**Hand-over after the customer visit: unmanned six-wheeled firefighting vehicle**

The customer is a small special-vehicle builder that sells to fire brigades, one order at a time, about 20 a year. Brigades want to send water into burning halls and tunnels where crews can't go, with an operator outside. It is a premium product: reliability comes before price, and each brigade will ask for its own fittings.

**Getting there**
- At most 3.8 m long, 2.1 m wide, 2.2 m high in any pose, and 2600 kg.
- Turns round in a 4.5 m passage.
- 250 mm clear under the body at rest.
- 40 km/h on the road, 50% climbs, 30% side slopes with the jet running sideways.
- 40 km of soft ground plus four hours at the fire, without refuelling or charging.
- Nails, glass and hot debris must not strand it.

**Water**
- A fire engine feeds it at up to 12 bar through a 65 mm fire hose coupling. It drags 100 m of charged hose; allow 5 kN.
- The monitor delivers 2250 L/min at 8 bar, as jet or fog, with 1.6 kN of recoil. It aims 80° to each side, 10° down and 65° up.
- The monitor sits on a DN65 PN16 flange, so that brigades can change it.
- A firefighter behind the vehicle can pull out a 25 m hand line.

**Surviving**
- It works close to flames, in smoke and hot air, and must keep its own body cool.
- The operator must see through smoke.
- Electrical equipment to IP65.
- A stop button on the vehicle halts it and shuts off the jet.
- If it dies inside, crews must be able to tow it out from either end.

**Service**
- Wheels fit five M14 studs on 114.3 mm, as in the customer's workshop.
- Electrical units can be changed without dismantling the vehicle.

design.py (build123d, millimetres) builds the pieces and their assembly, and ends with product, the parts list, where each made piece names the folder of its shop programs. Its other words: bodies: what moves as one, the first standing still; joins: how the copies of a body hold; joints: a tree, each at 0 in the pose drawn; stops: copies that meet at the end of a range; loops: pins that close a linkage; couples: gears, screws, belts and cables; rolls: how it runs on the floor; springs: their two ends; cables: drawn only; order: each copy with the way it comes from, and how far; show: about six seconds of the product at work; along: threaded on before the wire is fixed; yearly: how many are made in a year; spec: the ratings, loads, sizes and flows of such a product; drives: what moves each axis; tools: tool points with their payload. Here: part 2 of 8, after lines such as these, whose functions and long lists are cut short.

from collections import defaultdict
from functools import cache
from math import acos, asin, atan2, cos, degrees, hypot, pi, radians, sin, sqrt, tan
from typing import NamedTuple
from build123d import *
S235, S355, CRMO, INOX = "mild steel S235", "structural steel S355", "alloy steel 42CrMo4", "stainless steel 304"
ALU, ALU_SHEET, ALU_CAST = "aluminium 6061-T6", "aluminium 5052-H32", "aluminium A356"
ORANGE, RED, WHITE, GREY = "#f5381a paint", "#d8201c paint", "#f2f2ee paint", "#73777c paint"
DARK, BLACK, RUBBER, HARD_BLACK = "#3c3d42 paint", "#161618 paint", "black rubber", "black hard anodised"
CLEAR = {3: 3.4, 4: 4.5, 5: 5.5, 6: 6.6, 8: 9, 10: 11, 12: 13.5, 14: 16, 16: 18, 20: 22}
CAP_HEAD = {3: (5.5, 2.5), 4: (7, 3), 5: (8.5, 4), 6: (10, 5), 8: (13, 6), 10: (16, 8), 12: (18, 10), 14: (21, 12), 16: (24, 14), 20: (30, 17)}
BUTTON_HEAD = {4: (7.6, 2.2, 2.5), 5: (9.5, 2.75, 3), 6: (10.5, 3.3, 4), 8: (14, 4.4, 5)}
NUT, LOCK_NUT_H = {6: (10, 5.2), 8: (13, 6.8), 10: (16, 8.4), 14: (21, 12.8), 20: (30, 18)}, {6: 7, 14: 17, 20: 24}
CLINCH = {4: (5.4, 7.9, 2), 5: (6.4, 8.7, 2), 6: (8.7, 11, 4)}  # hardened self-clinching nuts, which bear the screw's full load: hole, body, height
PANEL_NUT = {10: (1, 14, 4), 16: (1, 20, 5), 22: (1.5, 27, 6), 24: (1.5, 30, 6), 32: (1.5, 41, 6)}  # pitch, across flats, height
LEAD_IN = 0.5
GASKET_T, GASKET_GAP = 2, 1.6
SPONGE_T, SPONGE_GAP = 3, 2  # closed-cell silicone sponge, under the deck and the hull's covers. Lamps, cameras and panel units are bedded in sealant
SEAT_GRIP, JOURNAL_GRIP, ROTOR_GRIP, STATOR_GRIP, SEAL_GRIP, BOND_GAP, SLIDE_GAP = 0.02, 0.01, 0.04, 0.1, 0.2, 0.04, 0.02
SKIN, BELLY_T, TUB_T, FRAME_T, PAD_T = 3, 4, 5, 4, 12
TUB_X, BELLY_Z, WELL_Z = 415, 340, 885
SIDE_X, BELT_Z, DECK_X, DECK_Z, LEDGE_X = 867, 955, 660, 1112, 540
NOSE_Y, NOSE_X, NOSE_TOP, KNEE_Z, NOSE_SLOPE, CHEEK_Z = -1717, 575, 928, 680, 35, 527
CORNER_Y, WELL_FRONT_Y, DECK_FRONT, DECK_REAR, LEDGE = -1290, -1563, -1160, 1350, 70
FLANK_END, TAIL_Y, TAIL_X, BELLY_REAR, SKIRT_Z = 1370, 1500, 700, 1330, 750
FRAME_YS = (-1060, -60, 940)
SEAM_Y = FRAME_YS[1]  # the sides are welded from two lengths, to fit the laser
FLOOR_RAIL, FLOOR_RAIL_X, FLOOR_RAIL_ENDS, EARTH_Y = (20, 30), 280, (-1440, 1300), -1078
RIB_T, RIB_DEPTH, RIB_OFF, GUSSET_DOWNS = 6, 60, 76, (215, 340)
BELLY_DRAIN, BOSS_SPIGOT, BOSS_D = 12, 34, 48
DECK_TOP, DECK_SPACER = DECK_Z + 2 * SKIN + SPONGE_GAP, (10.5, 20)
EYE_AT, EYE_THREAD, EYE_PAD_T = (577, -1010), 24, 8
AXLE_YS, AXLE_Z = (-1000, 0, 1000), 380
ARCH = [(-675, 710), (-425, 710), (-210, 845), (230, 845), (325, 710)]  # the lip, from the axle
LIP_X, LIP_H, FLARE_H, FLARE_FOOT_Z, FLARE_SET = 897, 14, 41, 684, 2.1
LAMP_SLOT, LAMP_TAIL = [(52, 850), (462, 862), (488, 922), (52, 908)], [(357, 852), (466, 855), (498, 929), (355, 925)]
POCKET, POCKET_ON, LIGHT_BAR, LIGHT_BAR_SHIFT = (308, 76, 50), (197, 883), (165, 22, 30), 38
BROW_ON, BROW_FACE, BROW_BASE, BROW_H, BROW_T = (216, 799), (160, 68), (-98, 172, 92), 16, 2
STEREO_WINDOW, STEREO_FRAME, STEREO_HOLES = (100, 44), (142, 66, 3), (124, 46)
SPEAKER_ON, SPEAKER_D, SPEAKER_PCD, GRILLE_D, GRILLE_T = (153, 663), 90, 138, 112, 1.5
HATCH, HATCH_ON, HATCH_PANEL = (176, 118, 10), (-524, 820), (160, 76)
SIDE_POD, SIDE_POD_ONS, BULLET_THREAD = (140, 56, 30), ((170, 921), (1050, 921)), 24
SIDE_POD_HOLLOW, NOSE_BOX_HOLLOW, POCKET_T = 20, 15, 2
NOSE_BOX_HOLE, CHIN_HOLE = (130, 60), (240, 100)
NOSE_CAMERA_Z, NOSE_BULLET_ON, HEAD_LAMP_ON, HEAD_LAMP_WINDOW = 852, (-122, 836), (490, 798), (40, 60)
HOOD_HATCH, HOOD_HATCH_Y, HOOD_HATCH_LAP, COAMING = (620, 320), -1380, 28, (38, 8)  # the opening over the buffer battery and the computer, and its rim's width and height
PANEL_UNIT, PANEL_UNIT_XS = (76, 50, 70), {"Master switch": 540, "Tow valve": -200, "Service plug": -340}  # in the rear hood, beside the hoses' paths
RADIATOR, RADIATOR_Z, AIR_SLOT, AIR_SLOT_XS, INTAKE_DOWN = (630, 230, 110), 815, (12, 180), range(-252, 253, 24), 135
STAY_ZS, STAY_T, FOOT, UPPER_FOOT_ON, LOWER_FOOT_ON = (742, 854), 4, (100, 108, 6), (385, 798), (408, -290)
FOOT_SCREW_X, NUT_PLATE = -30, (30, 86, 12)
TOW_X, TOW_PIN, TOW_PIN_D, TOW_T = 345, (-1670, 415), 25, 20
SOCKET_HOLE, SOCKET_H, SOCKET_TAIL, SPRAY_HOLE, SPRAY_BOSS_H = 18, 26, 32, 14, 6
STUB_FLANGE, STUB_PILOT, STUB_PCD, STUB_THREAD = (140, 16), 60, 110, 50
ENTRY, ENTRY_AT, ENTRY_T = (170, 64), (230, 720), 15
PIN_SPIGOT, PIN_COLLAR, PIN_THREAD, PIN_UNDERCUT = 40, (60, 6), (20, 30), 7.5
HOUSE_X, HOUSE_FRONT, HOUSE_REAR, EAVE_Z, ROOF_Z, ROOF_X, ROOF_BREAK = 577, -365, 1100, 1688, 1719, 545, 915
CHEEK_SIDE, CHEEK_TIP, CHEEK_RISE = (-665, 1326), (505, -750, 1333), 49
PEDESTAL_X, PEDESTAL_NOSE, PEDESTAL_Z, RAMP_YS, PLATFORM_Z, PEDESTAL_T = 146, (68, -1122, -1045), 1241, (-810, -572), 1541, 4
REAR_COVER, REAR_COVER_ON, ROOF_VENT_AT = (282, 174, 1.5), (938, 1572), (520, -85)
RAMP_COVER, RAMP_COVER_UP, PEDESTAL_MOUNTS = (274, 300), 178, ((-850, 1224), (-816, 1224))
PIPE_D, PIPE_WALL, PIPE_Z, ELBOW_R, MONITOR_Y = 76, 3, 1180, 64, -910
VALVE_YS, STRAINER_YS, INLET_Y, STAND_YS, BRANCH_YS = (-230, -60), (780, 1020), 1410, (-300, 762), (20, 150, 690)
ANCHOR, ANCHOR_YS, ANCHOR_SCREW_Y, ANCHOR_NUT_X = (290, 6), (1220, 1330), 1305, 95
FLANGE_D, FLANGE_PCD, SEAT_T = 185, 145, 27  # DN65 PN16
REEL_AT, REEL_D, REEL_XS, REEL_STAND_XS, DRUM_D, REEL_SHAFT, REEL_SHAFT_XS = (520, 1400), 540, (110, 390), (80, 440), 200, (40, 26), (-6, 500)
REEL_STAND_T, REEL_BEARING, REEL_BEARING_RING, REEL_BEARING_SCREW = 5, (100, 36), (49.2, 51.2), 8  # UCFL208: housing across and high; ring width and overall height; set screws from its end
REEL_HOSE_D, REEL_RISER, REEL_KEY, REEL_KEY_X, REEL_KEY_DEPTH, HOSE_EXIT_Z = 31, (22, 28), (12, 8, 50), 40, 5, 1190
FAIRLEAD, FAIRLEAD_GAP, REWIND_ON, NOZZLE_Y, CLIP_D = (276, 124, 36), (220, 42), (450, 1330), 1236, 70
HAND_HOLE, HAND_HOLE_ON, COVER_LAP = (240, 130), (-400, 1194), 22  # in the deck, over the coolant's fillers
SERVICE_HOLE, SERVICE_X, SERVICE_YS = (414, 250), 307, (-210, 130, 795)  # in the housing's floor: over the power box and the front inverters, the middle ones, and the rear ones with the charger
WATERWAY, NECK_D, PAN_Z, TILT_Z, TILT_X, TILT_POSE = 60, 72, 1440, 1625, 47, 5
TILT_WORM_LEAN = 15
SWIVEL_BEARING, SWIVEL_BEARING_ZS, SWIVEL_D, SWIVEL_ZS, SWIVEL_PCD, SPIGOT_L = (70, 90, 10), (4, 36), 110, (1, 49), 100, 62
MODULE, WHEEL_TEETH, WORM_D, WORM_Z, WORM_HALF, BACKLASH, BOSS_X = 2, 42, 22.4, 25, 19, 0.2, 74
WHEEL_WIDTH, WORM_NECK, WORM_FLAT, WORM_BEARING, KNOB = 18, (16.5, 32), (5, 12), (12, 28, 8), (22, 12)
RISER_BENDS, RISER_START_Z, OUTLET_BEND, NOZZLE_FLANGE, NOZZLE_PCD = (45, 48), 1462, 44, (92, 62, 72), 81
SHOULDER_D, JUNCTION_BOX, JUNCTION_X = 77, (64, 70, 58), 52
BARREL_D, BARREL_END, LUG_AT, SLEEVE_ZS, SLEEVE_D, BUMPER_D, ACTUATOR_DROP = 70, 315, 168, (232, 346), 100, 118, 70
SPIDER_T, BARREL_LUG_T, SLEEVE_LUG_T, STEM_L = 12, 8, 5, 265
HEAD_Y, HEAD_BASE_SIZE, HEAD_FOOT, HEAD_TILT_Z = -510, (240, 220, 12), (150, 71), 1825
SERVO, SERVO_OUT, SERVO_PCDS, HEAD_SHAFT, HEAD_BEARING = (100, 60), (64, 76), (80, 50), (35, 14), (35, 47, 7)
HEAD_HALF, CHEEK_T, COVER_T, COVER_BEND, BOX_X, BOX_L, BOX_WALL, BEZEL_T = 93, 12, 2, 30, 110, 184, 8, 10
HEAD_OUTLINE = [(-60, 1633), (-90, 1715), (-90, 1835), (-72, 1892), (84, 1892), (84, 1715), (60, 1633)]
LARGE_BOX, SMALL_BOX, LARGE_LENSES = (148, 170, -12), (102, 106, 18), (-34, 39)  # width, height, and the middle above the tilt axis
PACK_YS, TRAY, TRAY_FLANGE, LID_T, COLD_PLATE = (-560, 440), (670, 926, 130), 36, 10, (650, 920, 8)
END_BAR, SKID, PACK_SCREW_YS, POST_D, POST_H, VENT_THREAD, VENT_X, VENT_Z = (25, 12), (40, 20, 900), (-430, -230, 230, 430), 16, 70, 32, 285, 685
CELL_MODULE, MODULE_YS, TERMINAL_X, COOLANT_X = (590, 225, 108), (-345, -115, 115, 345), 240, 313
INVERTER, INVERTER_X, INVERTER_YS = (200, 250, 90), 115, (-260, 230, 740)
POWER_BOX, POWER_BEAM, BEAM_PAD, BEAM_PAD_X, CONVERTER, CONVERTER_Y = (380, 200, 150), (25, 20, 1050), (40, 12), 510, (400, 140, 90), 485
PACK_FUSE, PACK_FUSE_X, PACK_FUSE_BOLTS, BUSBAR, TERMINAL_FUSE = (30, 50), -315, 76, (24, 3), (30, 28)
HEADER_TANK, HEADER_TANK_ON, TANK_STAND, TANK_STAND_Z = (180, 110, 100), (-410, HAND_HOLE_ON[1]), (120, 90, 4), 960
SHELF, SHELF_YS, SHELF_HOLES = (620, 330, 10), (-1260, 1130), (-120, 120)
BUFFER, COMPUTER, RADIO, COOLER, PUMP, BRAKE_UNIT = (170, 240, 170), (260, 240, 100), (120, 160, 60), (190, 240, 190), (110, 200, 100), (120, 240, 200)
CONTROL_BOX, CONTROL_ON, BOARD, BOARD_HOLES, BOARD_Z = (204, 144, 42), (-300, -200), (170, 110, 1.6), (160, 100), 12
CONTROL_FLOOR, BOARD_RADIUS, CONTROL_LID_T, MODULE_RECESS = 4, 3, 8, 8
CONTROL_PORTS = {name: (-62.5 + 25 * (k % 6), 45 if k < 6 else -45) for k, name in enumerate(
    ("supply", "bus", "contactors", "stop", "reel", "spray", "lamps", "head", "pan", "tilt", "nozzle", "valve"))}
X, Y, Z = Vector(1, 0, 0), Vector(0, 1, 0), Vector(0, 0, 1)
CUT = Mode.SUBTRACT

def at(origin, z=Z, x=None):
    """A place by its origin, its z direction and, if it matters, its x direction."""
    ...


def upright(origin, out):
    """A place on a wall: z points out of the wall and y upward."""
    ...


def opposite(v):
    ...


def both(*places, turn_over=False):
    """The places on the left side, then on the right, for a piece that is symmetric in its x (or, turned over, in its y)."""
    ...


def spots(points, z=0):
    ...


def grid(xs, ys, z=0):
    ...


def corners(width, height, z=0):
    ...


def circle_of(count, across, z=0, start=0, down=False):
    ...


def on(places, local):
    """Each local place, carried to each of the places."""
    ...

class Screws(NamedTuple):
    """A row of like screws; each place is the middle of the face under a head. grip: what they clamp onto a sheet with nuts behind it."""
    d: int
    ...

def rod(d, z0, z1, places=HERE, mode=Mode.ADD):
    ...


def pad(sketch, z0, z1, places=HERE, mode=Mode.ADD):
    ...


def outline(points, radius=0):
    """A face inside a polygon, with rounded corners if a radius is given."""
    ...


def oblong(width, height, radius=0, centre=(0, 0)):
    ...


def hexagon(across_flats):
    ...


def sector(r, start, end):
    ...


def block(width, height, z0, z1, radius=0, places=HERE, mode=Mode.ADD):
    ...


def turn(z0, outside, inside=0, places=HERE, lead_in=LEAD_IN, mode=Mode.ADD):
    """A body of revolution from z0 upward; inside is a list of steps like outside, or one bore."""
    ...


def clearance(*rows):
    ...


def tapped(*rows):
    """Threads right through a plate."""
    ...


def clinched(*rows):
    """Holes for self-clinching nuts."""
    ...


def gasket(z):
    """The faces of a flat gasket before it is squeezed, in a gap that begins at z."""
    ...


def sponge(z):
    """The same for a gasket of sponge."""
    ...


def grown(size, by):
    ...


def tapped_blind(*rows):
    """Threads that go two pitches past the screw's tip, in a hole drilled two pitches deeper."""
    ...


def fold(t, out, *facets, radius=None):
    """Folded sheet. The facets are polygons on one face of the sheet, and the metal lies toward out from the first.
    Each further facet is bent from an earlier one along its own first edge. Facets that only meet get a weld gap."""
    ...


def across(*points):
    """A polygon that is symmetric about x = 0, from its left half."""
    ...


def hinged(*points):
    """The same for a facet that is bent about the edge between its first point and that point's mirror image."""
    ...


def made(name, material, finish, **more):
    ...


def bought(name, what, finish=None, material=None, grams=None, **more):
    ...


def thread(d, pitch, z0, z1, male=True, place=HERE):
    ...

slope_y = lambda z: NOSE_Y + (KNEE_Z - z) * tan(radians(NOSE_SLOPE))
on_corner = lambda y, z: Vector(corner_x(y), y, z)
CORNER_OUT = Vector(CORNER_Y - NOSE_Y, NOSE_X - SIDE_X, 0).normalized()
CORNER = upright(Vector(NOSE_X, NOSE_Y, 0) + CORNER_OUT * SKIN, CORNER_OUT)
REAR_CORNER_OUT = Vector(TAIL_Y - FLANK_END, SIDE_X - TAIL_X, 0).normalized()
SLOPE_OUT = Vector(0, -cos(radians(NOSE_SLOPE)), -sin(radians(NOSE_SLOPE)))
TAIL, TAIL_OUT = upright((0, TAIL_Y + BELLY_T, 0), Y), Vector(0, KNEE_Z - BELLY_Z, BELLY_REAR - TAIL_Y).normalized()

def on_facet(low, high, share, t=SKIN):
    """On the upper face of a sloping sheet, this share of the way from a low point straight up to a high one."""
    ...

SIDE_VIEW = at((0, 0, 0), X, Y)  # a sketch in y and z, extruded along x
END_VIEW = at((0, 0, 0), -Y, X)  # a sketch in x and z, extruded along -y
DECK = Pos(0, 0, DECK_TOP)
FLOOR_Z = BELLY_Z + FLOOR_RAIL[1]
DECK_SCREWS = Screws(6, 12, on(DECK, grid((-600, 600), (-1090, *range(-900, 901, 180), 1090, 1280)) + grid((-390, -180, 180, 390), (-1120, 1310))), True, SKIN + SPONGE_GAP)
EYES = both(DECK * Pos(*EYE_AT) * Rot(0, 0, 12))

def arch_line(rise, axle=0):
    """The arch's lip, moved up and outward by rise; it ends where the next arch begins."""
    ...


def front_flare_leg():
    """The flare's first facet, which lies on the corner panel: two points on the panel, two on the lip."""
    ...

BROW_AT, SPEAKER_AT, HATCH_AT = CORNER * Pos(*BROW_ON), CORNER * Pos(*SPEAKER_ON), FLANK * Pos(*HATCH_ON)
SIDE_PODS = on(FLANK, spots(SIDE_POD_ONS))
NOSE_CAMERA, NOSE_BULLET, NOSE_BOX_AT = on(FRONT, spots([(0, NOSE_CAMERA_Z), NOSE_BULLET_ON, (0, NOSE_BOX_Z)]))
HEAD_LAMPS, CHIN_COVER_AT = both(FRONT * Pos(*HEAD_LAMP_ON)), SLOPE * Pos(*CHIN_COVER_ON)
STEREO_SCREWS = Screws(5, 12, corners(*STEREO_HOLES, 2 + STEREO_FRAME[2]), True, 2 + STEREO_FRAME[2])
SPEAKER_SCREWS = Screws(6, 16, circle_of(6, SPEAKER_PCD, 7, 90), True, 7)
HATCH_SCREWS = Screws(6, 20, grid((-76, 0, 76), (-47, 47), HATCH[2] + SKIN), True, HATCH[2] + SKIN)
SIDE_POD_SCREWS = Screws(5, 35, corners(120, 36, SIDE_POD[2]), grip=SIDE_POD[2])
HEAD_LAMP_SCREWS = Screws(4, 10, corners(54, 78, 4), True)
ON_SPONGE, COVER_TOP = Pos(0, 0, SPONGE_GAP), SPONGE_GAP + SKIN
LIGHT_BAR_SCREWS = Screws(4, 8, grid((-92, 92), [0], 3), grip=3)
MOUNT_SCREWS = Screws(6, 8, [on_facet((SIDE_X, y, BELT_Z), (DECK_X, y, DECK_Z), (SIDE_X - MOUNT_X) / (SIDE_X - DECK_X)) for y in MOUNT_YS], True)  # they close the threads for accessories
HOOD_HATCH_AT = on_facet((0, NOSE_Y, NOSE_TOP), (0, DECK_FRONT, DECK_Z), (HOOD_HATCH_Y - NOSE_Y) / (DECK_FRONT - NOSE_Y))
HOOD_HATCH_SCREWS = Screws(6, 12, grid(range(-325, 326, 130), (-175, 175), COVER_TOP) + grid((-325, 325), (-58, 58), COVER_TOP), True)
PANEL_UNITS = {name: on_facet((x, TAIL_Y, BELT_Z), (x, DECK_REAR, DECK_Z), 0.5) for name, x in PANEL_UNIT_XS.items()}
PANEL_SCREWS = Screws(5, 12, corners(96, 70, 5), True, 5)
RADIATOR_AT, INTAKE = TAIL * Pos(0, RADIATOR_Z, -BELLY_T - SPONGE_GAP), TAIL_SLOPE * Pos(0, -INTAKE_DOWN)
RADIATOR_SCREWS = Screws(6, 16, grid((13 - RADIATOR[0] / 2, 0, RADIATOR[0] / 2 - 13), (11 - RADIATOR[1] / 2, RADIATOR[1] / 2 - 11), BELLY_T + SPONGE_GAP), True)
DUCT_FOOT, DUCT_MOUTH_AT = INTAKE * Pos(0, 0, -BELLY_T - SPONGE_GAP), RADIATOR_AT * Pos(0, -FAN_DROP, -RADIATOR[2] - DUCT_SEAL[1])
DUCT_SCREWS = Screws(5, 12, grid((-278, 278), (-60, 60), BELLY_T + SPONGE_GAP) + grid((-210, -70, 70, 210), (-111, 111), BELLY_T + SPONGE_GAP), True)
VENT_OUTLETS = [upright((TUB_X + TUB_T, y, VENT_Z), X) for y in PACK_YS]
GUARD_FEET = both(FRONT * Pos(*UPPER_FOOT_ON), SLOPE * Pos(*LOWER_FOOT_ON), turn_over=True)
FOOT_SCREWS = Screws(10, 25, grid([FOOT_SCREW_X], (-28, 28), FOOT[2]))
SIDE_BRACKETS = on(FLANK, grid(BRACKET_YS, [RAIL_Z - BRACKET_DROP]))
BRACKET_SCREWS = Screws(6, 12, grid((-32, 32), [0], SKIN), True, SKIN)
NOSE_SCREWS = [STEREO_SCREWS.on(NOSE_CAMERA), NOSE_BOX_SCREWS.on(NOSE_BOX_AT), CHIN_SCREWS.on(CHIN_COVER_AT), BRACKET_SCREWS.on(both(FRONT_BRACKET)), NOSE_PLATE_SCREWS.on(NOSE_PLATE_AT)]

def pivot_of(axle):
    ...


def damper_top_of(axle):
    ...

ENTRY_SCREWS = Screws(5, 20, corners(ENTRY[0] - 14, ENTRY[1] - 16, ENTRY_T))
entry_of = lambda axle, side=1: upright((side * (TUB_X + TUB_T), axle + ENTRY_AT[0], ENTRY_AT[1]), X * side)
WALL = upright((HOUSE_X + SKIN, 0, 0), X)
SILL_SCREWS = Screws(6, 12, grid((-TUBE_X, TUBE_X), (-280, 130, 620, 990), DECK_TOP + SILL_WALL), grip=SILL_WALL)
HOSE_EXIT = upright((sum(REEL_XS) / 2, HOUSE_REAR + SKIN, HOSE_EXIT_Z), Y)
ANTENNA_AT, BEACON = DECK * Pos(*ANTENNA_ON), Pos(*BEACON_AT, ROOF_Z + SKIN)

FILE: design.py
REAR_COVER_AT, ROOF_VENTS = WALL * Pos(*REAR_COVER_ON), both(Pos(*ROOF_VENT_AT, ROOF_Z + SKIN))
REAR_COVER_SCREWS = Screws(5, 8, grid((-126, 100), (-72, 18), REAR_COVER[2]) + spots([(6, 44)], REAR_COVER[2]), True, REAR_COVER[2])
RAMP_COVER_AT = on_facet((0, RAMP_YS[0], PEDESTAL_Z), (0, RAMP_YS[1], PLATFORM_Z), 0, PEDESTAL_T) * Pos(0, RAMP_COVER_UP, 0)
RAMP_COVER_SCREWS = Screws(5, 10, grid((-123, -41, 41, 123), (-138, 138), COVER_T) + grid((-123, 123), [0], COVER_T), True, COVER_T)
PEDESTAL_MOUNT_SCREWS = Screws(5, 8, [upright((PEDESTAL_X + PEDESTAL_T, *p), X) for p in PEDESTAL_MOUNTS], True)
PEDESTAL_SCREWS = Screws(6, 12, grid((-PEDESTAL_X - 28, PEDESTAL_X + 28), (-1010, -810, -610, -410), DECK_TOP + PEDESTAL_T), grip=PEDESTAL_T)
HAND_HOLE_AT = DECK * Pos(*HAND_HOLE_ON)
SERVICE_HOLES = spots([(s * SERVICE_X, SERVICE_YS[k]) for s, k in ((1, 0), (1, 1), (-1, 1), (-1, 2))], DECK_TOP)


def cover_screws(hole, along, across):
    """Evenly spaced round an opening, in the middle of its cover's lap: so many on each long side, and so many between them on each short one."""
    width, height = grown(hole, COVER_LAP / 2)
    xs, ys = ([round(size * (k / gaps - 0.5)) for k in range(gaps + 1)] for size, gaps in ((width, along - 1), (height, across + 1)))
    return Screws(6, 12, grid(xs, (ys[0], ys[-1]), COVER_TOP) + grid((xs[0], xs[-1]), ys[1:-1], COVER_TOP), True, COVER_TOP)


HAND_HOLE_SCREWS, SERVICE_SCREWS = cover_screws(HAND_HOLE, 3, 0), cover_screws(SERVICE_HOLE, 4, 1)
SEAT = Pos(0, MONITOR_Y, PEDESTAL_Z + PEDESTAL_T)
MONITOR_CABLE_HOLES = grid((-112, 112), [MONITOR_Y + 42], PEDESTAL_Z)

# Water line and reel
along_pipe = lambda y: at((0, y, PIPE_Z), Y, X)
VALVE = Pos(0, sum(VALVE_YS) / 2, PIPE_Z)
BRANCHES = grid([0], BRANCH_YS, PIPE_Z + PIPE_D / 2)
PIPE_STANDS = grid([0], STAND_YS, DECK_TOP)
PIPE_STAND_SCREWS = Screws(6, 12, grid((-62, 62), [-26], 4), grip=4)
REEL = at((0, *REEL_AT), X, Y)
RISER_HOLE, RISER_TOP = at((0, 0, REEL_XS[0] + 26), Y, -X), DRUM_D / 2 + 3
ANCHOR_NUTS = [Pos(s * ANCHOR_NUT_X, ANCHOR_SCREW_Y, DECK_Z + BELLY_T) * Rot(0, 0, 90) * Pos(-FOOT_SCREW_X, 0, 0) for s in (1, -1)]
ANCHOR_SCREWS = FOOT_SCREWS.on(on(ANCHOR_NUTS, Pos(0, 0, DECK_TOP - DECK_Z - BELLY_T + ANCHOR[1] - FOOT[2])))
FAIRLEAD_SCREWS = Screws(6, 12, corners(FAIRLEAD[0] - 18, FAIRLEAD[1] - 18, 4), True, 4)
NOZZLE_AT = upright((HOSE_EXIT.position.X, NOZZLE_Y, HOSE_EXIT_Z), Y)
CLIP_AT = DECK * Pos(HOSE_EXIT.position.X, NOZZLE_Y + 22, 0)
CLIP_SCREWS = Screws(5, 12, grid((-52, 52), [0], 5), True, 5)
REEL_STANDS = [at((REEL_STAND_XS[0], *REEL_AT), -X, -Y), at((REEL_STAND_XS[1], *REEL_AT), X, Y)]
REEL_STAND_SCREWS = Screws(6, 12, [p * Rot(-90, 0, 0) * Pos(0, 0, 5) for p in grid((-120, 120), [DECK_TOP - REEL_AT[1]], 36)], grip=5)
REEL_UNIT_SCREWS = Screws(14, 40, grid((-72, 72), [0], 5 + 16), grip=16)
REEL_RING_END = REEL_STAND_T + REEL_BEARING_RING[1]
REEL_MOTOR_SET_SCREWS, REEL_SET_SCREWS = [at((0, 0, 81), Y)], [Rot(0, 0, a) * at((0, 0, REEL_RING_END - REEL_BEARING_SCREW), Y) for a in (0, 120)]


def screws_on_deck():
    return (SILL_SCREWS, PEDESTAL_SCREWS, PIPE_STAND_SCREWS.on(PIPE_STANDS), REEL_STAND_SCREWS.on(REEL_STANDS), CONTROL_FEET.on(CONTROL_AT),
            HAND_HOLE_SCREWS.on(HAND_HOLE_AT), SERVICE_SCREWS.on(SERVICE_HOLES), CLIP_SCREWS.on(CLIP_AT))


def cheek_points():
    """Along the cheek's slope: its knee on the side, its tip, and where they reach the roof and the eave."""
    knee, tip, up = Vector(HOUSE_X, *CHEEK_SIDE), Vector(CHEEK_TIP), Vector(0, cos(radians(CHEEK_RISE)), sin(radians(CHEEK_RISE)))
    rise = lambda p, z: p + up * ((z - p.Z) / up.Z)
    return knee, tip, rise(tip, ROOF_Z), rise(knee + (tip - knee) * ((HOUSE_X - ROOF_X) / (HOUSE_X - tip.X)), ROOF_Z), rise(knee, EAVE_Z)


# Monitor
PAN = at((0, MONITOR_Y, PAN_Z), -Z, X)
TILT = at((TILT_X, MONITOR_Y, TILT_Z), X, Y.rotate(Axis.X, TILT_WORM_LEAN))
JET = Vector(0, -cos(radians(TILT_POSE)), sin(radians(TILT_POSE)))
NOZZLE = at((0, MONITOR_Y, TILT_Z), JET, X)  # its y points up
OUTLET = at(TILT.position, X, JET)
WORM_X, LEAD = (MODULE * WHEEL_TEETH + WORM_D) / 2, pi * MODULE
WORM = at((WORM_X, 0, WORM_Z), Y, X)
HELIX = degrees(atan2(MODULE, WORM_D))
FOOT_Z = PAN_Z - (SEAT.position.Z + SEAT_T + GASKET_GAP)
WORM_ENDS = -SWIVEL_D / 2 - 14, SWIVEL_D / 2 + 18
KNOB_SCREW = at((WORM_FLAT[0] + 6, 0, WORM_ENDS[1] - KNOB[1] / 2), X)
SWIVEL_SCREWS = Screws(5, 60, [Rot(0, 0, a) * Pos(SWIVEL_PCD / 2, 0, SWIVEL_ZS[0]) * Rot(180, 0, 0) for a in (62, 102, 220, 298)])
POD_SCREWS = Screws(4, 70, [WORM * p * Rot(180, 0, 0) for p in corners(24, 30, -SWIVEL_D / 2 - 62)])
BRACKET_AT = WORM * Pos(0, 0, -SWIVEL_D / 2 - 62) * Rot(180, 0, 0)
JUNCTION_SCREWS = Screws(4, 8, [p * Rot(180, 0, 0) for p in grid([JUNCTION_X + 14], (-20, 20))], True)
WORM_LID_SCREWS = Screws(4, 12, on(WORM, corners(24, 30, SWIVEL_D / 2 + 4)))
FOOT_BOLTS = Screws(16, 40, circle_of(4, FLANGE_PCD, FOOT_Z - 18, 45, down=True))
NOZZLE_SCREWS = Screws(5, 16, circle_of(4, NOZZLE_PCD, NOZZLE_FLANGE[2] + 7, 45))
SPIDER_Z, BUMPER_SCREW = gasket(NOZZLE_FLANGE[2])[1], at((0, -SLEEVE_D / 2 - 6, SLEEVE_ZS[1] - 5), -Y)
SLEEVE_SCREWS = Screws(4, 12, circle_of(3, 80, SLEEVE_ZS[0] - SLEEVE_LUG_T, 90, down=True))
ACTUATOR = Pos(0, -ACTUATOR_DROP, 0)

# Camera head
HEAD_BASE = Pos(0, HEAD_Y, PLATFORM_Z + PEDESTAL_T + HEAD_BASE_SIZE[2])
HEAD_FLOOR = HEAD_BASE * Pos(0, 0, SERVO_OUT[1])
HEAD_TILT = at((0, HEAD_Y, HEAD_TILT_Z), X, Y)
TILT_SERVO = HEAD_TILT * Pos(0, 0, -HEAD_HALF)
HEAD_BASE_SCREWS = Screws(6, 20, grid((-105, 105), (-25, 110)), grip=HEAD_BASE_SIZE[2])
servo_back = lambda grip, button: Screws(5, grip + 8, circle_of(4, SERVO_PCDS[0], -grip, 45, down=True), button)
HEAD_FOOT_SCREWS = Screws(5, 16, circle_of(4, 122, -6, 45, down=True))
FLOOR_SCREWS = Screws(5, 20, circle_of(4, SERVO_PCDS[1], CHEEK_T, 45))
HEAD_CHEEK_SCREWS = Screws(5, 20, both(*(at((HEAD_HALF + CHEEK_T, HEAD_Y + y, HEAD_FLOOR.position.Z + CHEEK_T / 2), X) for y in (-35, 35))), True)
SHAFT_SCREWS = Screws(5, 16, [p for s in (0, 180) for p in on(Rot(s, 0, 0), circle_of(4, 25, BOX_X + BOX_WALL, 45))])
BOXES = [at((s * (BOX_X + w / 2), HEAD_Y - BOX_L / 2, HEAD_TILT_Z + up), -Y, X) for s, (w, _, up) in ((1, LARGE_BOX), (-1, SMALL_BOX))]


def head_cover_screws(*edges):
    places = []
    for k in edges:
        a, b = (Vector(HEAD_HALF + CHEEK_T / 2, HEAD_Y + y, z) for y, z in HEAD_OUTLINE[k:k + 2])
        out = X.cross(b - a).normalized()
        places += both(at((a + b) / 2 + out * COVER_T, out))
    return Screws(4, 10, places, True)


def box_screws(box, rear=False):
    x, y = (box[0] - BOX_WALL) / 2, (box[1] - BOX_WALL) / 2
    places = grid((-x, x), (-y + 14, 0, y - 14) if box is LARGE_BOX else (-y + 14, y - 14), BEZEL_T)
    return Screws(4, 20, on(Pos(0, 0, -BOX_L) * Rot(0, 180, 0), places) if rear else places, True)


# Battery and electronics
PACK_Z = FLOOR_Z + SKID[1]
PACKS = grid([0], PACK_YS, PACK_Z)
MODULE_Z, TRAY_TOP = SKIN + COLD_PLATE[2], 2 * SKIN + TRAY[2]
LID_Z, LID = TRAY_TOP + GASKET_GAP, (TRAY[0] + 2 * TRAY_FLANGE, TRAY[1] + 2 * (SKIN + END_BAR[0]))
MODULE_TOP, LID_TOP = MODULE_Z + CELL_MODULE[2], PACK_Z + LID_Z + LID_T
MODULE_SCREWS = Screws(6, 120, grid((-FLOOR_RAIL_X, FLOOR_RAIL_X), MODULE_YS, MODULE_TOP - MODULE_RECESS))
BUSBARS = grid([TERMINAL_X], (sum(MODULE_YS[:2]) / 2, sum(MODULE_YS[2:]) / 2), MODULE_TOP + 2)
PACK_FUSE_AT, FUSE_LINKS = Pos(PACK_FUSE_X, 0, MODULE_TOP + 2), [Pos(0, 0, MODULE_TOP + 2), Pos(0, 0, MODULE_TOP + 2 + BUSBAR[1]) * Rot(180, 0, 0)]
FUSE_SCREWS = Screws(8, 16, grid([0], (-PACK_FUSE_BOLTS / 2, PACK_FUSE_BOLTS / 2), BUSBAR[1]), True, BUSBAR[1])
BUSBAR_SCREWS = Screws(6, 12, grid([0], (-115, 115), 3), True)
PACK_LID_SCREWS = Screws(6, 20, grid((-TRAY[0] / 2 - 23, TRAY[0] / 2 + 23), range(-440, 441, 220), LID_Z + LID_T), True, GASKET_GAP + LID_T)
END_BARS = grid([0], ((END_BAR[0] - LID[1]) / 2, (LID[1] - END_BAR[0]) / 2), TRAY_TOP)
END_SCREWS = Screws(6, 20, grid(range(-300, 301, 150), [0], GASKET_GAP + LID_T), True)
SKIDS = grid((-FLOOR_RAIL_X, FLOOR_RAIL_X), [0])
PACK_SCREWS = Screws(8, 50, [p * Rot(180, 0, 0) for p in grid((-FLOOR_RAIL_X, FLOOR_RAIL_X), PACK_SCREW_YS, BELLY_Z - BELLY_T - PACK_Z)], True)
TERMINAL_POSTS, PACK_VENTS, PACK_EYES = grid([-TERMINAL_X], MODULE_YS[::3], MODULE_TOP + 2), grid((-VENT_X, VENT_X), [0], LID_Z + LID_T), corners(640, 460, LID_Z + LID_T)
PACK_GLANDS, SENSE_GLAND = grid((-TERMINAL_X, COOLANT_X), MODULE_YS[::3], LID_Z + LID_T), Pos(262, -420, LID_Z + LID_T)
SHELVES = grid([0], SHELF_YS, FLOOR_Z)
SHELF_SCREWS = Screws(6, 20, grid((-FLOOR_RAIL_X, FLOOR_RAIL_X), SHELF_HOLES, SHELF[2]), True)
SHELF_TOP = FLOOR_Z + SHELF[2]
UNITS = {"Inverter": (INVERTER, [Pos(0, y, LID_TOP) * Rot(0, 0, a) * Pos(INVERTER_X, 0, 0) for a in (0, 180) for y in INVERTER_YS]),
         "Converter": (CONVERTER, [Pos(0, CONVERTER_Y, LID_TOP)]),
         "Buffer battery": (BUFFER, [Pos(-160, SHELF_YS[0], SHELF_TOP)]), "Computer": (COMPUTER, [Pos(110, SHELF_YS[0], SHELF_TOP)]),
         "Cooler": (COOLER, [Pos(-160, SHELF_YS[1], SHELF_TOP)]), "Coolant pump": (PUMP, [Pos(-5, SHELF_YS[1], SHELF_TOP)]),
         "Brake unit": (BRAKE_UNIT, [Pos(115, SHELF_YS[1], SHELF_TOP)]), "Radio": (RADIO, [Pos(240, SHELF_YS[1], SHELF_TOP)])}
unit_screws = lambda size: Screws(6, 14, spots([(s * (size[0] / 2 - 14), s * (size[1] / 2 + 10)) for s in (1, -1)], 5))
UNIT_SCREWS = Screws(6, 14, [p for size, places in UNITS.values() for p in unit_screws(size).on(places).places])
POWER_BEAMS = grid([0], [SERVICE_YS[0] + s * (POWER_BOX[1] / 2 + 10) for s in (-1, 1)], WELL_Z + BEAM_PAD[1] + POWER_BEAM[1])
BEAM_SCREWS = Screws(8, 30, grid((-BEAM_PAD_X, BEAM_PAD_X), [0]))
POWER_BOX_AT, HEADER_TANK_AT = Pos(SERVICE_X, SERVICE_YS[0], POWER_BEAMS[0].position.Z), Pos(*HEADER_TANK_ON, TANK_STAND_Z)
POWER_BOX_SCREWS = Screws(6, 20, corners(POWER_BOX[0] - 40, POWER_BOX[1] + 20, 5))
TANK_SCREWS = Screws(6, 14, corners(HEADER_TANK[0] - 28, HEADER_TANK[1] + 20, 5), grip=5)
TANK_PORTS = {name: at((HEADER_TANK[0] / 2, y, z), X) for name, y, z in (("drives vent", 35, 85), ("packs vent", 10, 85), ("drives feed", -30, 20), ("packs feed", 5, 20))}
COOLER_DRAIN = upright((-365, TAIL_Y + BELLY_T, 740), Y)
CONTROL_AT, CONTROL_TOP = DECK * Pos(*CONTROL_ON), CONTROL_BOX[2] + GASKET_GAP + CONTROL_LID_T
CONTROL_FEET = Screws(6, 14, grid((-CONTROL_BOX[0] / 2 - 9, CONTROL_BOX[0] / 2 + 9), [0], 6), grip=6)
CONTROL_GLANDS = spots(CONTROL_PORTS.values(), CONTROL_TOP)
BOARD_SCREWS = Screws(3, 6, corners(*BOARD_HOLES, BOARD_Z + BOARD[2]))
CONTROL_LID_SCREWS = Screws(4, 16, corners(CONTROL_BOX[0] - 10, CONTROL_BOX[1] - 30, CONTROL_TOP), True)

# ---------------------------------------------------------------- standard parts


@cache
def make_cap_screw(d, length):
    head, key = CAP_HEAD[d]
    with BuildPart() as part:
        turn(-length, [(d - 1, d, 0.5 - length), (d, 0), (head, 0.9 * d), (head, head - 0.2 * d, d)], lead_in=0)
        pad(hexagon(key), 0.45 * d, d, mode=CUT)
    return part.part


@cache
def make_button_screw(d, length):
    head, height, key = BUTTON_HEAD[d]
    with BuildPart() as part:
        turn(-length, [(d - 1, d, 0.5 - length), (d, 0), (head, 0.15 * height), (head, 0.9 * head, 0.4 * height), (0.9 * head, 0.5 * head, height)], lead_in=0)
        pad(hexagon(key), 0.4 * height, height, mode=CUT)
    return part.part


@cache
def make_nut(d):
    with BuildPart() as part:
        pad(hexagon(NUT[d][0]), 0, NUT[d][1])
        rod(d, 0, NUT[d][1], mode=CUT)
    return part.part


@cache
def make_lock_nut(d):
    with BuildPart() as part:
        add(make_nut(d))
        turn(NUT[d][1], [(0.94 * NUT[d][0], 0.8 * NUT[d][0], LOCK_NUT_H[d])], d, lead_in=0)
    return part.part


@cache
def make_clinch_nut(d):
    hole, body, height = CLINCH[d]
    with BuildPart() as part:
        turn(-0.9, [(hole, 0), (body, height)], d, lead_in=0)
    return part.part


@cache
def make_panel_nut(d):
    _, across_flats, height = PANEL_NUT[d]
    with BuildPart() as part:
        pad(hexagon(across_flats), 0, height)
        rod(d, 0, height, mode=CUT)
    return part.part


def plain_ring(bore, outside, width, lead_in=LEAD_IN):
    with BuildPart() as part:
        turn(0, [(outside, width)], bore, lead_in=lead_in)
    return part.part


def inner_ring(bore, outside, width):
    land, race = bore + 0.32 * (outside - bore), bore + 0.2 * (outside - bore)
    with BuildPart() as part:
        turn(0, [(land, 0.3 * width), (race, 0.7 * width), (land, width)], bore)
    return part.part


def outer_ring(bore, outside, width):
    """With the seals, which stand back from the faces, and a band for the balls, which runs in the inner ring's race."""
    land, seals, balls = outside - 0.32 * (outside - bore), bore + 0.32 * (outside - bore) + 0.1, bore + 0.2 * (outside - bore) + 0.1
    with BuildPart() as part:
        turn(0, [(outside, width)], [(land, 0.6), (seals, 0.3 * width + 0.05), (balls, 0.7 * width - 0.05), (seals, width - 0.6), (land, width)])
    return part.part


def seat_of(bearing):
    """Small bearings take half the grip."""
    return round(bearing[1] - SEAT_GRIP / (2 if bearing[0] < 10 else 1), 2)


def journal_of(bearing):
    return round(bearing[0] + JOURNAL_GRIP / (2 if bearing[0] < 10 else 1), 3)


def lip_seal(bore, outside, width):
    return plain_ring(bore, outside + SEAL_GRIP, width)


def o_ring(bore, cord):
    with BuildPart() as part:
        Torus((bore + cord) / 2, cord / 2)
    return part.part


def circlip(shaft, groove, width, lugs):
    """DIN 471: widest across from its gap, with a lug on either side of the gap."""
    with BuildPart() as part:
        rod(groove + 1.4 * width, 0, 2.5, Pos(-0.3 * width, 0, 0))
        pad(sector(groove / 2 + lugs, -20, 20), 0, 2.5)
        rod(groove, 0, 2.5, mode=CUT)
        block(shaft, 6, 0, 2.5, places=Pos(shaft / 2, 0, 0), mode=CUT)
        rod(3, 0, 2.5, [Rot(0, 0, a) * Pos((groove + lugs) / 2, 0, 0) for a in (-12, 12)], CUT)
    return part.part


def key_of(width, height, length):
    """A parallel key, DIN 6885 form A: its length along z, its height along x from 0."""
    with BuildPart() as part:
        pad(oblong(width, length, width / 2 - 0.01), 0, height, at((0, 0, 0), X, Y))
    return part.part


# ---------------------------------------------------------------- hull


def right_hand(left):
    with BuildPart() as part:
        add(left.mirror(Plane.YZ))
    return part.part


def tub_side(profile, axles):
    with BuildPart() as part:
        pad(outline(profile), TUB_X, TUB_X + TUB_T, SIDE_VIEW)
        for y in axles:
            pivot, top = upright((TUB_X, *pivot_of(y)), X), upright((TUB_X, *damper_top_of(y)), X)
            rod(STUB_PILOT + 1, 0, TUB_T, pivot, CUT)
            rod(CLEAR[12], 0, TUB_T, on(pivot, circle_of(6, STUB_PCD)), CUT)
            rod(PIN_SPIGOT + 0.4, 0, TUB_T, top, CUT)
        entries = [entry_of(y) for y in AXLE_YS]
        block(ENTRY[0] - 24, ENTRY[1] - 24, -TUB_T, 0, 10, entries, CUT)
        tapped(ENTRY_SCREWS.on(entries))
        rod(VENT_THREAD + 0.5, -TUB_T, 0, VENT_OUTLETS, CUT)
    return part.part


@made("Front tub side", S355, BLACK)
def make_front_tub_side():
    top, toe = WELL_Z - SKIN, BELLY_Z + 8
    return tub_side([(NOSE_Y, top), (NOSE_Y, KNEE_Z + 8), (slope_y(KNEE_Z - 8), KNEE_Z - 8), (slope_y(toe), toe), (slope_y(BELLY_Z) + 8, BELLY_Z), (SEAM_Y, BELLY_Z), (SEAM_Y, top)], AXLE_YS[:2])


@made("Rear tub side", S355, BLACK)
def make_rear_tub_side():
    top, run = WELL_Z - SKIN, (TAIL_Y - BELLY_REAR) / (KNEE_Z - BELLY_Z)
    return tub_side([(SEAM_Y, top), (SEAM_Y, BELLY_Z), (BELLY_REAR - 8, BELLY_Z), (BELLY_REAR + 8 * run, BELLY_Z + 8), (TAIL_Y - 8 * run, KNEE_Z - 8), (TAIL_Y, KNEE_Z + 8), (TAIL_Y, top)], AXLE_YS[2:])


@made("Suspension pad", S355, BLACK)
def make_suspension_pad():
    """Backs the tub's wall from the arm's pivot to the top of the damper, between the ribs and a cross frame"""
    reach = Vector(damper_top_of(0)) - Vector(pivot_of(0))
    with BuildPart() as part:
        pad(outline([(-90, -85), (90, -85), (262, 250), (262, 410), (60, 410), (-90, 85)], 15), 0, PAD_T)
        rod(STUB_PILOT, 0, PAD_T, mode=CUT)
        rod(12, 0, PAD_T, circle_of(6, STUB_PCD), CUT)
        rod(PIN_SPIGOT + 0.4, 0, PAD_T, Pos(reach), CUT)
    return part.part


def pivot_rib(top):
    """Stands on the tub's wall beside a pivot, from the belly to the wheel well's roof"""
    z = pivot_of(0)[1]
    with BuildPart() as part:
        pad(outline([(0, BELLY_Z), (20, BELLY_Z), (RIB_DEPTH, z - 60), (RIB_DEPTH, z + 80), (25, top), (0, top)]), -RIB_T / 2, RIB_T / 2, END_VIEW)
    return part.part


@made("Pivot rib", S355, BLACK)
def make_pivot_rib():
    return pivot_rib(WELL_Z - SKIN)


@made("Short pivot rib", S355, BLACK)
def make_short_pivot_rib():
    """The foremost, under the well's sloping wall."""
    slope = (WELL_Z - CHEEK_Z) / (CORNER_Y - WELL_FRONT_Y)
    return pivot_rib(WELL_Z - slope * (CORNER_Y - pivot_of(AXLE_YS[0])[0] + RIB_OFF + RIB_T / 2) - SKIN * hypot(1, slope))


@made("Tow gusset", S355, ORANGE)
def make_tow_gusset():
    """Leads a tow lug's pull from the nose or the tail into the tub's wall"""
    with BuildPart() as part:
        pad(outline([(TOW_X - 30, 0), (TOW_X - 30, -20), (TUB_X, -100), (TUB_X, -8), (TUB_X - 8, 0)]), -RIB_T / 2, RIB_T / 2, END_VIEW)
    return part.part


@made("Belly", S355, BLACK)
def make_belly():
    with BuildPart() as part:
        fold(BELLY_T, -Z, across((TUB_X + TUB_T, FRAME_YS[0], BELLY_Z), (TUB_X + TUB_T, FRAME_YS[2], BELLY_Z)))
        rod(BELLY_DRAIN, -BELLY_T, 0, grid((-350, 0, 350), PACK_YS, BELLY_Z), CUT)
        clearance(PACK_SCREWS.on(PACKS))
    return part.part


@made("Nose", S235, ORANGE)
def make_nose():
    half, chin, knee = TUB_X + TUB_T, slope_y(BELLY_Z), (NOSE_X, NOSE_Y, KNEE_Z)
    with BuildPart() as part:
        fold(BELLY_T, SLOPE_OUT, across(knee, on_corner(slope_y(CHEEK_Z), CHEEK_Z), (half, slope_y(CHEEK_Z), CHEEK_Z), (half, chin, BELLY_Z)),
             hinged(knee, (NOSE_X, NOSE_Y, NOSE_TOP)), hinged((half, chin, BELLY_Z), (half, FRAME_YS[0], BELLY_Z)))
        block(*STEREO_WINDOW, -BELLY_T, 0, 4, NOSE_CAMERA, CUT)
        block(*HEAD_LAMP_WINDOW, -BELLY_T, 0, 4, HEAD_LAMPS, CUT)
        block(*NOSE_BOX_HOLE, -BELLY_T, 0, 10, NOSE_BOX_AT, CUT)
        block(*CHIN_HOLE, -BELLY_T, 0, 10, CHIN_COVER_AT, CUT)
        rod(BULLET_THREAD + 0.5, -BELLY_T, 0, NOSE_BULLET, CUT)
        rod(BELLY_DRAIN, -BELLY_T, 0, Pos(0, SHELF_YS[0], BELLY_Z), CUT)
        tapped(HEAD_LAMP_SCREWS.on(HEAD_LAMPS))
        clinched(*NOSE_SCREWS)
        clearance(FOOT_SCREWS.on(GUARD_FEET))
    return part.part


@made("Tail", S235, ORANGE)
def make_tail():
    half = TUB_X + TUB_T
    with BuildPart() as part:
        fold(BELLY_T, Y, across((half, TAIL_Y, KNEE_Z), (half, BELLY_REAR, BELLY_Z)),
             hinged((half, TAIL_Y, KNEE_Z), (half, TAIL_Y, SKIRT_Z), (TAIL_X, TAIL_Y, SKIRT_Z), (TAIL_X, TAIL_Y, BELT_Z)),
             hinged((half, BELLY_REAR, BELLY_Z), (half, FRAME_YS[2], BELLY_Z)))
        block(*AIR_SLOT, -BELLY_T, 0, 4, on([TAIL * Pos(0, RADIATOR_Z), INTAKE], grid(AIR_SLOT_XS, [0])), CUT)
        rod(SOCKET_HOLE, -BELLY_T, 0, COOLER_DRAIN, CUT)
        rod(BELLY_DRAIN, -BELLY_T, 0, Pos(0, SHELF_YS[1], BELLY_Z), CUT)
        rod(CLEAR[6], -BELLY_T, 0, RADIATOR_SCREWS.on(RADIATOR_AT).places, CUT)
        clearance(DUCT_SCREWS.on(DUCT_FOOT))
    return part.part


@made("Floor rail", S355, BLACK)
def make_floor_rail():
    ys = [y + v for y in SHELF_YS for v in SHELF_HOLES] + [EARTH_Y]
    with BuildPart() as part:
        block(*FLOOR_RAIL, *FLOOR_RAIL_ENDS, places=at((0, 0, 0), Y, X))
        tapped_blind(Screws(6, 10, grid([0], ys, FLOOR_RAIL[1] / 2)))
        rod(CLEAR[8], -FLOOR_RAIL[1], FLOOR_RAIL[1], grid([0], [y + v for y in PACK_YS for v in PACK_SCREW_YS]), CUT)
    return part.part


@made("Cross frame", S355, BLACK)
def make_cross_frame():
    """Its corners are cut back for the bends and the weld beads"""
    rise, notch = (DECK_Z - BELT_Z) / (SIDE_X - DECK_X), FLOOR_RAIL[0] / 2 + 0.5
    half = [(FLOOR_RAIL_X - notch, BELLY_Z), (FLOOR_RAIL_X - notch, FLOOR_Z + 0.5), (FLOOR_RAIL_X + notch, FLOOR_Z + 0.5), (FLOOR_RAIL_X + notch, BELLY_Z),
            (TUB_X - 12, BELLY_Z), (TUB_X, BELLY_Z + 12), (TUB_X, WELL_Z), (SIDE_X, WELL_Z), (SIDE_X, BELT_Z - 10), (SIDE_X - 10, BELT_Z + 10 * rise),
            (DECK_X + 10, DECK_Z - 10 * rise), (DECK_X - 10, DECK_Z)]
    with BuildPart() as part:
        pad(outline(across(*half)), -FRAME_T / 2, FRAME_T / 2, END_VIEW)
        pad(oblong(700, 520, 60, (0, 790)), -FRAME_T, FRAME_T, END_VIEW, CUT)
        rod(120, -FRAME_T, FRAME_T, on(END_VIEW, grid((-520, 520), [995])), CUT)
    return part.part


@made("Left front well", S235, BLACK)
def make_left_front_well():
    """Roof and front wall of the wheel well"""
    x, toe = TUB_X + TUB_T, slope_y(CHEEK_Z)
    with BuildPart() as part:
        fold(SKIN, -Z, [(x, CORNER_Y, WELL_Z), (SIDE_X, CORNER_Y, WELL_Z), (SIDE_X, SEAM_Y, WELL_Z), (TUB_X, SEAM_Y, WELL_Z), (TUB_X, CORNER_Y + 20, WELL_Z), (x, CORNER_Y + 20, WELL_Z)],
             [(x, CORNER_Y, WELL_Z), (SIDE_X, CORNER_Y, WELL_Z), on_corner(WELL_FRONT_Y, CHEEK_Z), (x, WELL_FRONT_Y, CHEEK_Z)],
             [(x, WELL_FRONT_Y, CHEEK_Z), on_corner(WELL_FRONT_Y, CHEEK_Z), on_corner(toe, CHEEK_Z), (x, toe, CHEEK_Z)])
    return part.part


@made("Right front well", S235, BLACK)
def make_right_front_well():
    return right_hand(make_left_front_well())


@made("Rear well", S235, BLACK)
def make_rear_well():
    with BuildPart() as part:
        pad(outline([(TUB_X, SEAM_Y), (SIDE_X, SEAM_Y), (SIDE_X, FLANK_END), (TAIL_X, TAIL_Y), (TUB_X, TAIL_Y)]), WELL_Z - SKIN, WELL_Z)
    return part.part


def flank(lower_edge, belt_ends, deck_ends):
    """Side, shoulder and the ledge that carries the deck."""
    belt, edge = [(SIDE_X, y, BELT_Z) for y in belt_ends], [(DECK_X, y, DECK_Z) for y in deck_ends]
    fold(SKIN, X, belt + edge[::-1], belt + [(SIDE_X, y, z) for y, z in lower_edge[::-1]], edge + [(LEDGE_X, y, DECK_Z) for y in deck_ends[::-1]])
    clinched(DECK_SCREWS, BRACKET_SCREWS.on(SIDE_BRACKETS), MOUNT_SCREWS)
    rod(CLINCH[6][1] + 5, -SILL_SCREWS.length - SKIN, 0, SILL_SCREWS.places, CUT)  # room for the deck's nuts


@made("Left front flank", S235, ORANGE)
def make_left_front_flank():
    first, second = (arch_line(WELL_Z - ARCH[2][1], y) for y in AXLE_YS[:2])
    with BuildPart() as part:
        flank([(CORNER_Y, WELL_Z), first[3], *second[:3], (SEAM_Y, WELL_Z)], (CORNER_Y, SEAM_Y), (DECK_FRONT, SEAM_Y))
        block(HATCH[0] - 56, HATCH[1] - 56, -SKIN, 0, 10, HATCH_AT, CUT)
        clinched(HATCH_SCREWS.on(HATCH_AT))
        rod(BOSS_SPIGOT + 0.4, -10, 0, EYES[0], CUT)
    return part.part


@made("Left rear flank", S235, ORANGE)
def make_left_rear_flank():
    second, third = (arch_line(WELL_Z - ARCH[2][1], y) for y in AXLE_YS[1:])
    with BuildPart() as part:
        flank([(SEAM_Y, WELL_Z), second[3], *third, (FLANK_END, SKIRT_Z)], (SEAM_Y, FLANK_END), (SEAM_Y, DECK_REAR))
        rod(BULLET_THREAD + 4, -SKIN, 0, SIDE_PODS, CUT)
        clinched(SIDE_POD_SCREWS.on(SIDE_PODS))
        rod(30, -10, 0, ANTENNA_AT, CUT)
    return part.part


@made("Right front flank", S235, ORANGE)
def make_right_front_flank():
    return right_hand(make_left_front_flank())


@made("Right rear flank", S235, ORANGE)
def make_right_rear_flank():
    return right_hand(make_left_rear_flank())


@made("Corner panel", S235, ORANGE)
def make_corner_panel():
    with BuildPart() as part:
        fold(SKIN, CORNER_OUT, [on_corner(*p) for p in ((NOSE_Y, NOSE_TOP), (NOSE_Y, KNEE_Z), (slope_y(CHEEK_Z), CHEEK_Z), (WELL_FRONT_Y, CHEEK_Z), (CORNER_Y, WELL_Z - SKIN), (CORNER_Y, BELT_Z))])
        pad(outline(LAMP_SLOT, 2), -SKIN, 0, CORNER, CUT)
        block(STEREO_WINDOW[0] + 10, STEREO_WINDOW[1] + 6, -SKIN, 0, 6, BROW_AT, CUT)
        rod(SPEAKER_D + 2, -SKIN, 0, SPEAKER_AT, CUT)
        clinched(SPEAKER_SCREWS.on(SPEAKER_AT))
    return part.part


@made("Rear corner", S235, ORANGE)
def make_rear_corner():
    with BuildPart() as part:
        fold(SKIN, REAR_CORNER_OUT, [(SIDE_X, FLANK_END, SKIRT_Z), (TAIL_X, TAIL_Y, SKIRT_Z), (TAIL_X, TAIL_Y, BELT_Z), (SIDE_X, FLANK_END, BELT_Z)])
    return part.part


def hood(deck_y, tip, belt_y):
    edge, ledge = Vector(DECK_X, deck_y, DECK_Z), Vector(LEDGE_X, deck_y, DECK_Z)
    wing = [edge, Vector(tip), Vector(SIDE_X, belt_y, BELT_Z)]
    with BuildPart() as part:
        fold(SKIN, Z, across(edge, tip), wing, [opposite(p) for p in wing], hinged(ledge, ledge - Y * (LEDGE if deck_y > 0 else -LEDGE)))
        clinched(DECK_SCREWS)
    return part.part


@made("Hood", S235, ORANGE)
def make_hood():
    with BuildPart() as part:
        add(hood(DECK_FRONT, (NOSE_X, NOSE_Y, NOSE_TOP), CORNER_Y))
        block(*HOOD_HATCH, -SKIN, 0, 20, HOOD_HATCH_AT, CUT)
    return part.part


SPONGE = "foam", "#2a2a2c foam"  # silicone sponge


def cover_plate(size, screws):
    with BuildPart() as part:
        block(*size, 0, SKIN, 10)
        clearance(screws)
    return part.part


def sponge_gasket(size, opening, radius, screws):
    with BuildPart() as part:
        block(*size, *sponge(0), 10)
        block(*opening, *sponge(0), radius, mode=CUT)
        rod(CLEAR[screws.d], *sponge(0), spots((p.position.X, p.position.Y) for p in screws.places), CUT)
    return part.part


@made("Hatch coaming", S235, ORANGE)
def make_hatch_coaming():
    """Welded tight all round. It lifts the hatch's seal out of the water that runs down the hood, which closes its threads from below"""
    with BuildPart() as part:
        block(*grown(HOOD_HATCH, COAMING[0]), -COAMING[1], 0, 24)
        block(*HOOD_HATCH, -COAMING[1], 0, 20, mode=CUT)
        tapped(HOOD_HATCH_SCREWS)
    return part.part


@made("Hood gasket", *SPONGE)
def make_hood_gasket():
    return sponge_gasket(grown(HOOD_HATCH, HOOD_HATCH_LAP), HOOD_HATCH, 20, HOOD_HATCH_SCREWS)


@made("Hood hatch", S235, ORANGE)
def make_hood_hatch():
    return cover_plate(grown(HOOD_HATCH, HOOD_HATCH_LAP), HOOD_HATCH_SCREWS)


@made("Rear hood", S235, ORANGE)
def make_rear_hood():
    with BuildPart() as part:
        add(hood(DECK_REAR, (TAIL_X, TAIL_Y, BELT_Z), FLANK_END))
        block(PANEL_UNIT[0] + 2, PANEL_UNIT[1] + 2, -SKIN, 0, 4, list(PANEL_UNITS.values()), CUT)
        clinched(PANEL_SCREWS.on(list(PANEL_UNITS.values())))
        clearance(ANCHOR_SCREWS)
    return part.part


def flare_facets(axle):
    roots = [Vector(SIDE_X + SKIN, *p) for p in arch_line(FLARE_H, axle)]
    lips = [Vector(LIP_X, *p) for p in arch_line(LIP_H, axle)]
    return [[roots[k], lips[k], lips[k + 1], roots[k + 1]] for k in range(len(ARCH) - 1)]


@made("Left flare", S235, ORANGE)
def make_left_flare():
    facets = flare_facets(0)
    for p in (0, 1):
        facets[0][p] += Y * 2.5
    with BuildPart() as part:
        fold(SKIN, X, *facets)
    return part.part


@made("Left front flare", S235, ORANGE)
def make_left_front_flare():
    leg, (top, rear) = front_flare_leg(), flare_facets(AXLE_YS[0])[2:]
    with BuildPart() as part:
        fold(SKIN, X, [leg[0], *top[1:]], rear, leg)
    return part.part


@made("Right flare", S235, ORANGE)
def make_right_flare():
    return right_hand(make_left_flare())


@made("Right front flare", S235, ORANGE)
def make_right_front_flare():
    return right_hand(make_left_front_flare())


def arch_lip(first):
    with BuildPart() as part:
        pad(outline(ARCH[first:] + arch_line(LIP_H)[first:][::-1]), 0, SKIN, SIDE_VIEW)
    return part.part


@made("Arch lip", S235, ORANGE)
def make_arch_lip():
    return arch_lip(0)


@made("Front arch lip", S235, ORANGE)
def make_front_arch_lip():
    return arch_lip(2)


@made("Eye pad", S355, BLACK)
def make_eye_pad():
    with BuildPart() as part:
        block(70, 2 * (EYE_AT[1] - FRAME_YS[0]) - FRAME_T, -EYE_PAD_T, 0)
        rod(BOSS_SPIGOT + 0.4, -EYE_PAD_T, 0, mode=CUT)
    return part.part


@made("Eye boss", S355, BLACK)
def make_eye_boss():
    """Tapped through. Its spigot rises through pad, ledge and gasket, so that the eye clamps the deck on steel"""
    with BuildPart() as part:
        turn(-32, [(BOSS_D, -EYE_PAD_T), (BOSS_SPIGOT, SKIN + SPONGE_GAP)], EYE_THREAD)
    return part.part


@bought("Lifting eye", "DIN 580 eye bolt M24", RED, "steel C45", 870, threads=[thread(EYE_THREAD, 3, 0, -36)])
def make_lifting_eye():
    with BuildPart() as part:
        turn(-36, [(EYE_THREAD, 0), (50, 8), (50, 30, 20)])
        with Locations(at((0, 0, 50), X)):
            Torus(35, 10)
    return part.part


# ---------------------------------------------------------------- lamps, cameras and covers on the body


@made("Lamp pocket", S235, BLACK)
def make_lamp_pocket():
    x, y, depth = POCKET[0] / 2, POCKET[1] / 2, -POCKET[2]
    floor = [(-x, -y, depth), (x, -y, depth), (x, y, depth), (-x, y, depth)]
    with BuildPart() as part:
        fold(POCKET_T, -Z, floor, *([a, b, (*b[:2], 0), (*a[:2], 0)] for a, b in zip(floor, floor[1:] + floor[:1])))
        clinched(LIGHT_BAR_SCREWS.on(Pos(LIGHT_BAR_SHIFT, 0, depth)))
        rod(10, -3, 0, Pos(LIGHT_BAR_SHIFT, 0, depth), CUT)
    return part.part


@made("Lamp tail", S235, ORANGE)
def make_lamp_tail():
    """Backs the run-out of the lamp's slot."""
    with BuildPart() as part:
        pad(outline(LAMP_TAIL, 2), -2 * SKIN, -SKIN)
    return part.part


@bought("Light bar", "LED light bar 24 V 18 W, IP67", "#f4f6ee plastic", "PC", 260)
def make_light_bar():
    with BuildPart() as part:
        block(196, 14, 0, 3, 4)
        block(*LIGHT_BAR[:2], 0, LIGHT_BAR[2], 3)
        turn(LIGHT_BAR[2] - 5, [(6, 17, LIGHT_BAR[2])], 0, grid(range(-70, 71, 20), [0]), 0, CUT)
        clearance(LIGHT_BAR_SCREWS)
    return part.part


@made("Brow", S235, ORANGE)
def make_brow():
    """The raised, tapering pod round the corner camera."""
    x, y = BROW_FACE[0] / 2, BROW_FACE[1] / 2
    top = [(-x, -y, BROW_H), (x, -y, BROW_H), (x, y, BROW_H), (-x, y, BROW_H)]
    base = [(BROW_BASE[0], -BROW_BASE[2] / 2, 0), (BROW_BASE[1], -BROW_BASE[2] / 2, 0), (BROW_BASE[1], BROW_BASE[2] / 2, 0), (BROW_BASE[0], BROW_BASE[2] / 2, 0)]
    with BuildPart() as part:
        fold(BROW_T, Z, top, *([top[k - 1], top[k], base[k], base[k - 1]] for k in range(4)), radius=2)
        block(*STEREO_WINDOW, BROW_H, BROW_H + BROW_T, 4, mode=CUT)
        clinched(STEREO_SCREWS.on(Pos(0, 0, BROW_H + BROW_T)))
    return part.part


@bought("Driving camera", "twin-lens driving camera 24 V 5 W, IP67", "#0c0c0e plastic", ALU, 420)
def make_driving_camera():
    with BuildPart() as part:
        block(STEREO_WINDOW[0] - 2, STEREO_WINDOW[1] - 2, -40, 0, 5)
        block(STEREO_FRAME[0] - 4, STEREO_FRAME[1] - 6, 0, 2, 4)
        add([Solid.make_sphere(18, angle1=0).moved(p) for p in grid((-20, 20), [0], 2)])
        rod(14, -50, -40)
        clearance(STEREO_SCREWS)
    return part.part


@made("Camera frame", S235, ORANGE)
def make_camera_frame():
    with BuildPart() as part:
        block(*STEREO_FRAME[:2], 2, 2 + STEREO_FRAME[2], 5)
        block(102, 54, 0, 10, 3, mode=CUT)
        clearance(STEREO_SCREWS)
    return part.part


@bought("Loudspeaker", "waterproof loudspeaker 8 ohm 30 W", "black plastic", "PA6-GF30", 480)
def make_loudspeaker():
    with BuildPart() as part:
        turn(-36, [(44, -20), (44, SPEAKER_D, -4), (SPEAKER_D, 0), (GRILLE_D, 2)], [(0, -14), (20, 80, 0), (80, 2)])
    return part.part


@made("Speaker grille", S235, ORANGE)
def make_speaker_grille():
    holes = [(7 * (i + j / 2), 3.5 * sqrt(3) * j) for i in range(-8, 9) for j in range(-7, 8)]
    with BuildPart() as part:
        rod(GRILLE_D, 2, 2 + GRILLE_T)
        rod(3, 0, 5, spots([p for p in holes if hypot(*p) < 39]), CUT)
    return part.part


def speaker_ring_outline():
    with BuildSketch() as sketch:
        Circle(SPEAKER_PCD / 2)
        with PolarLocations(SPEAKER_PCD / 2, 6, 90):
            Circle(9)
        fillet([v for v in sketch.vertices() if abs(hypot(v.X, v.Y) - SPEAKER_PCD / 2) < 0.01 and abs(v.Y) > 1], 6)
    return sketch.sketch


@made("Speaker ring", ALU, ORANGE)
def make_speaker_ring():
    with BuildPart() as part:
        pad(speaker_ring_outline(), 0, 7)
        rod(GRILLE_D, 7, 11)
        rod(GRILLE_D + 1, 0, 2 + GRILLE_T, mode=CUT)
        rod(86, 0, 11, mode=CUT)
        clearance(SPEAKER_SCREWS)
    return part.part
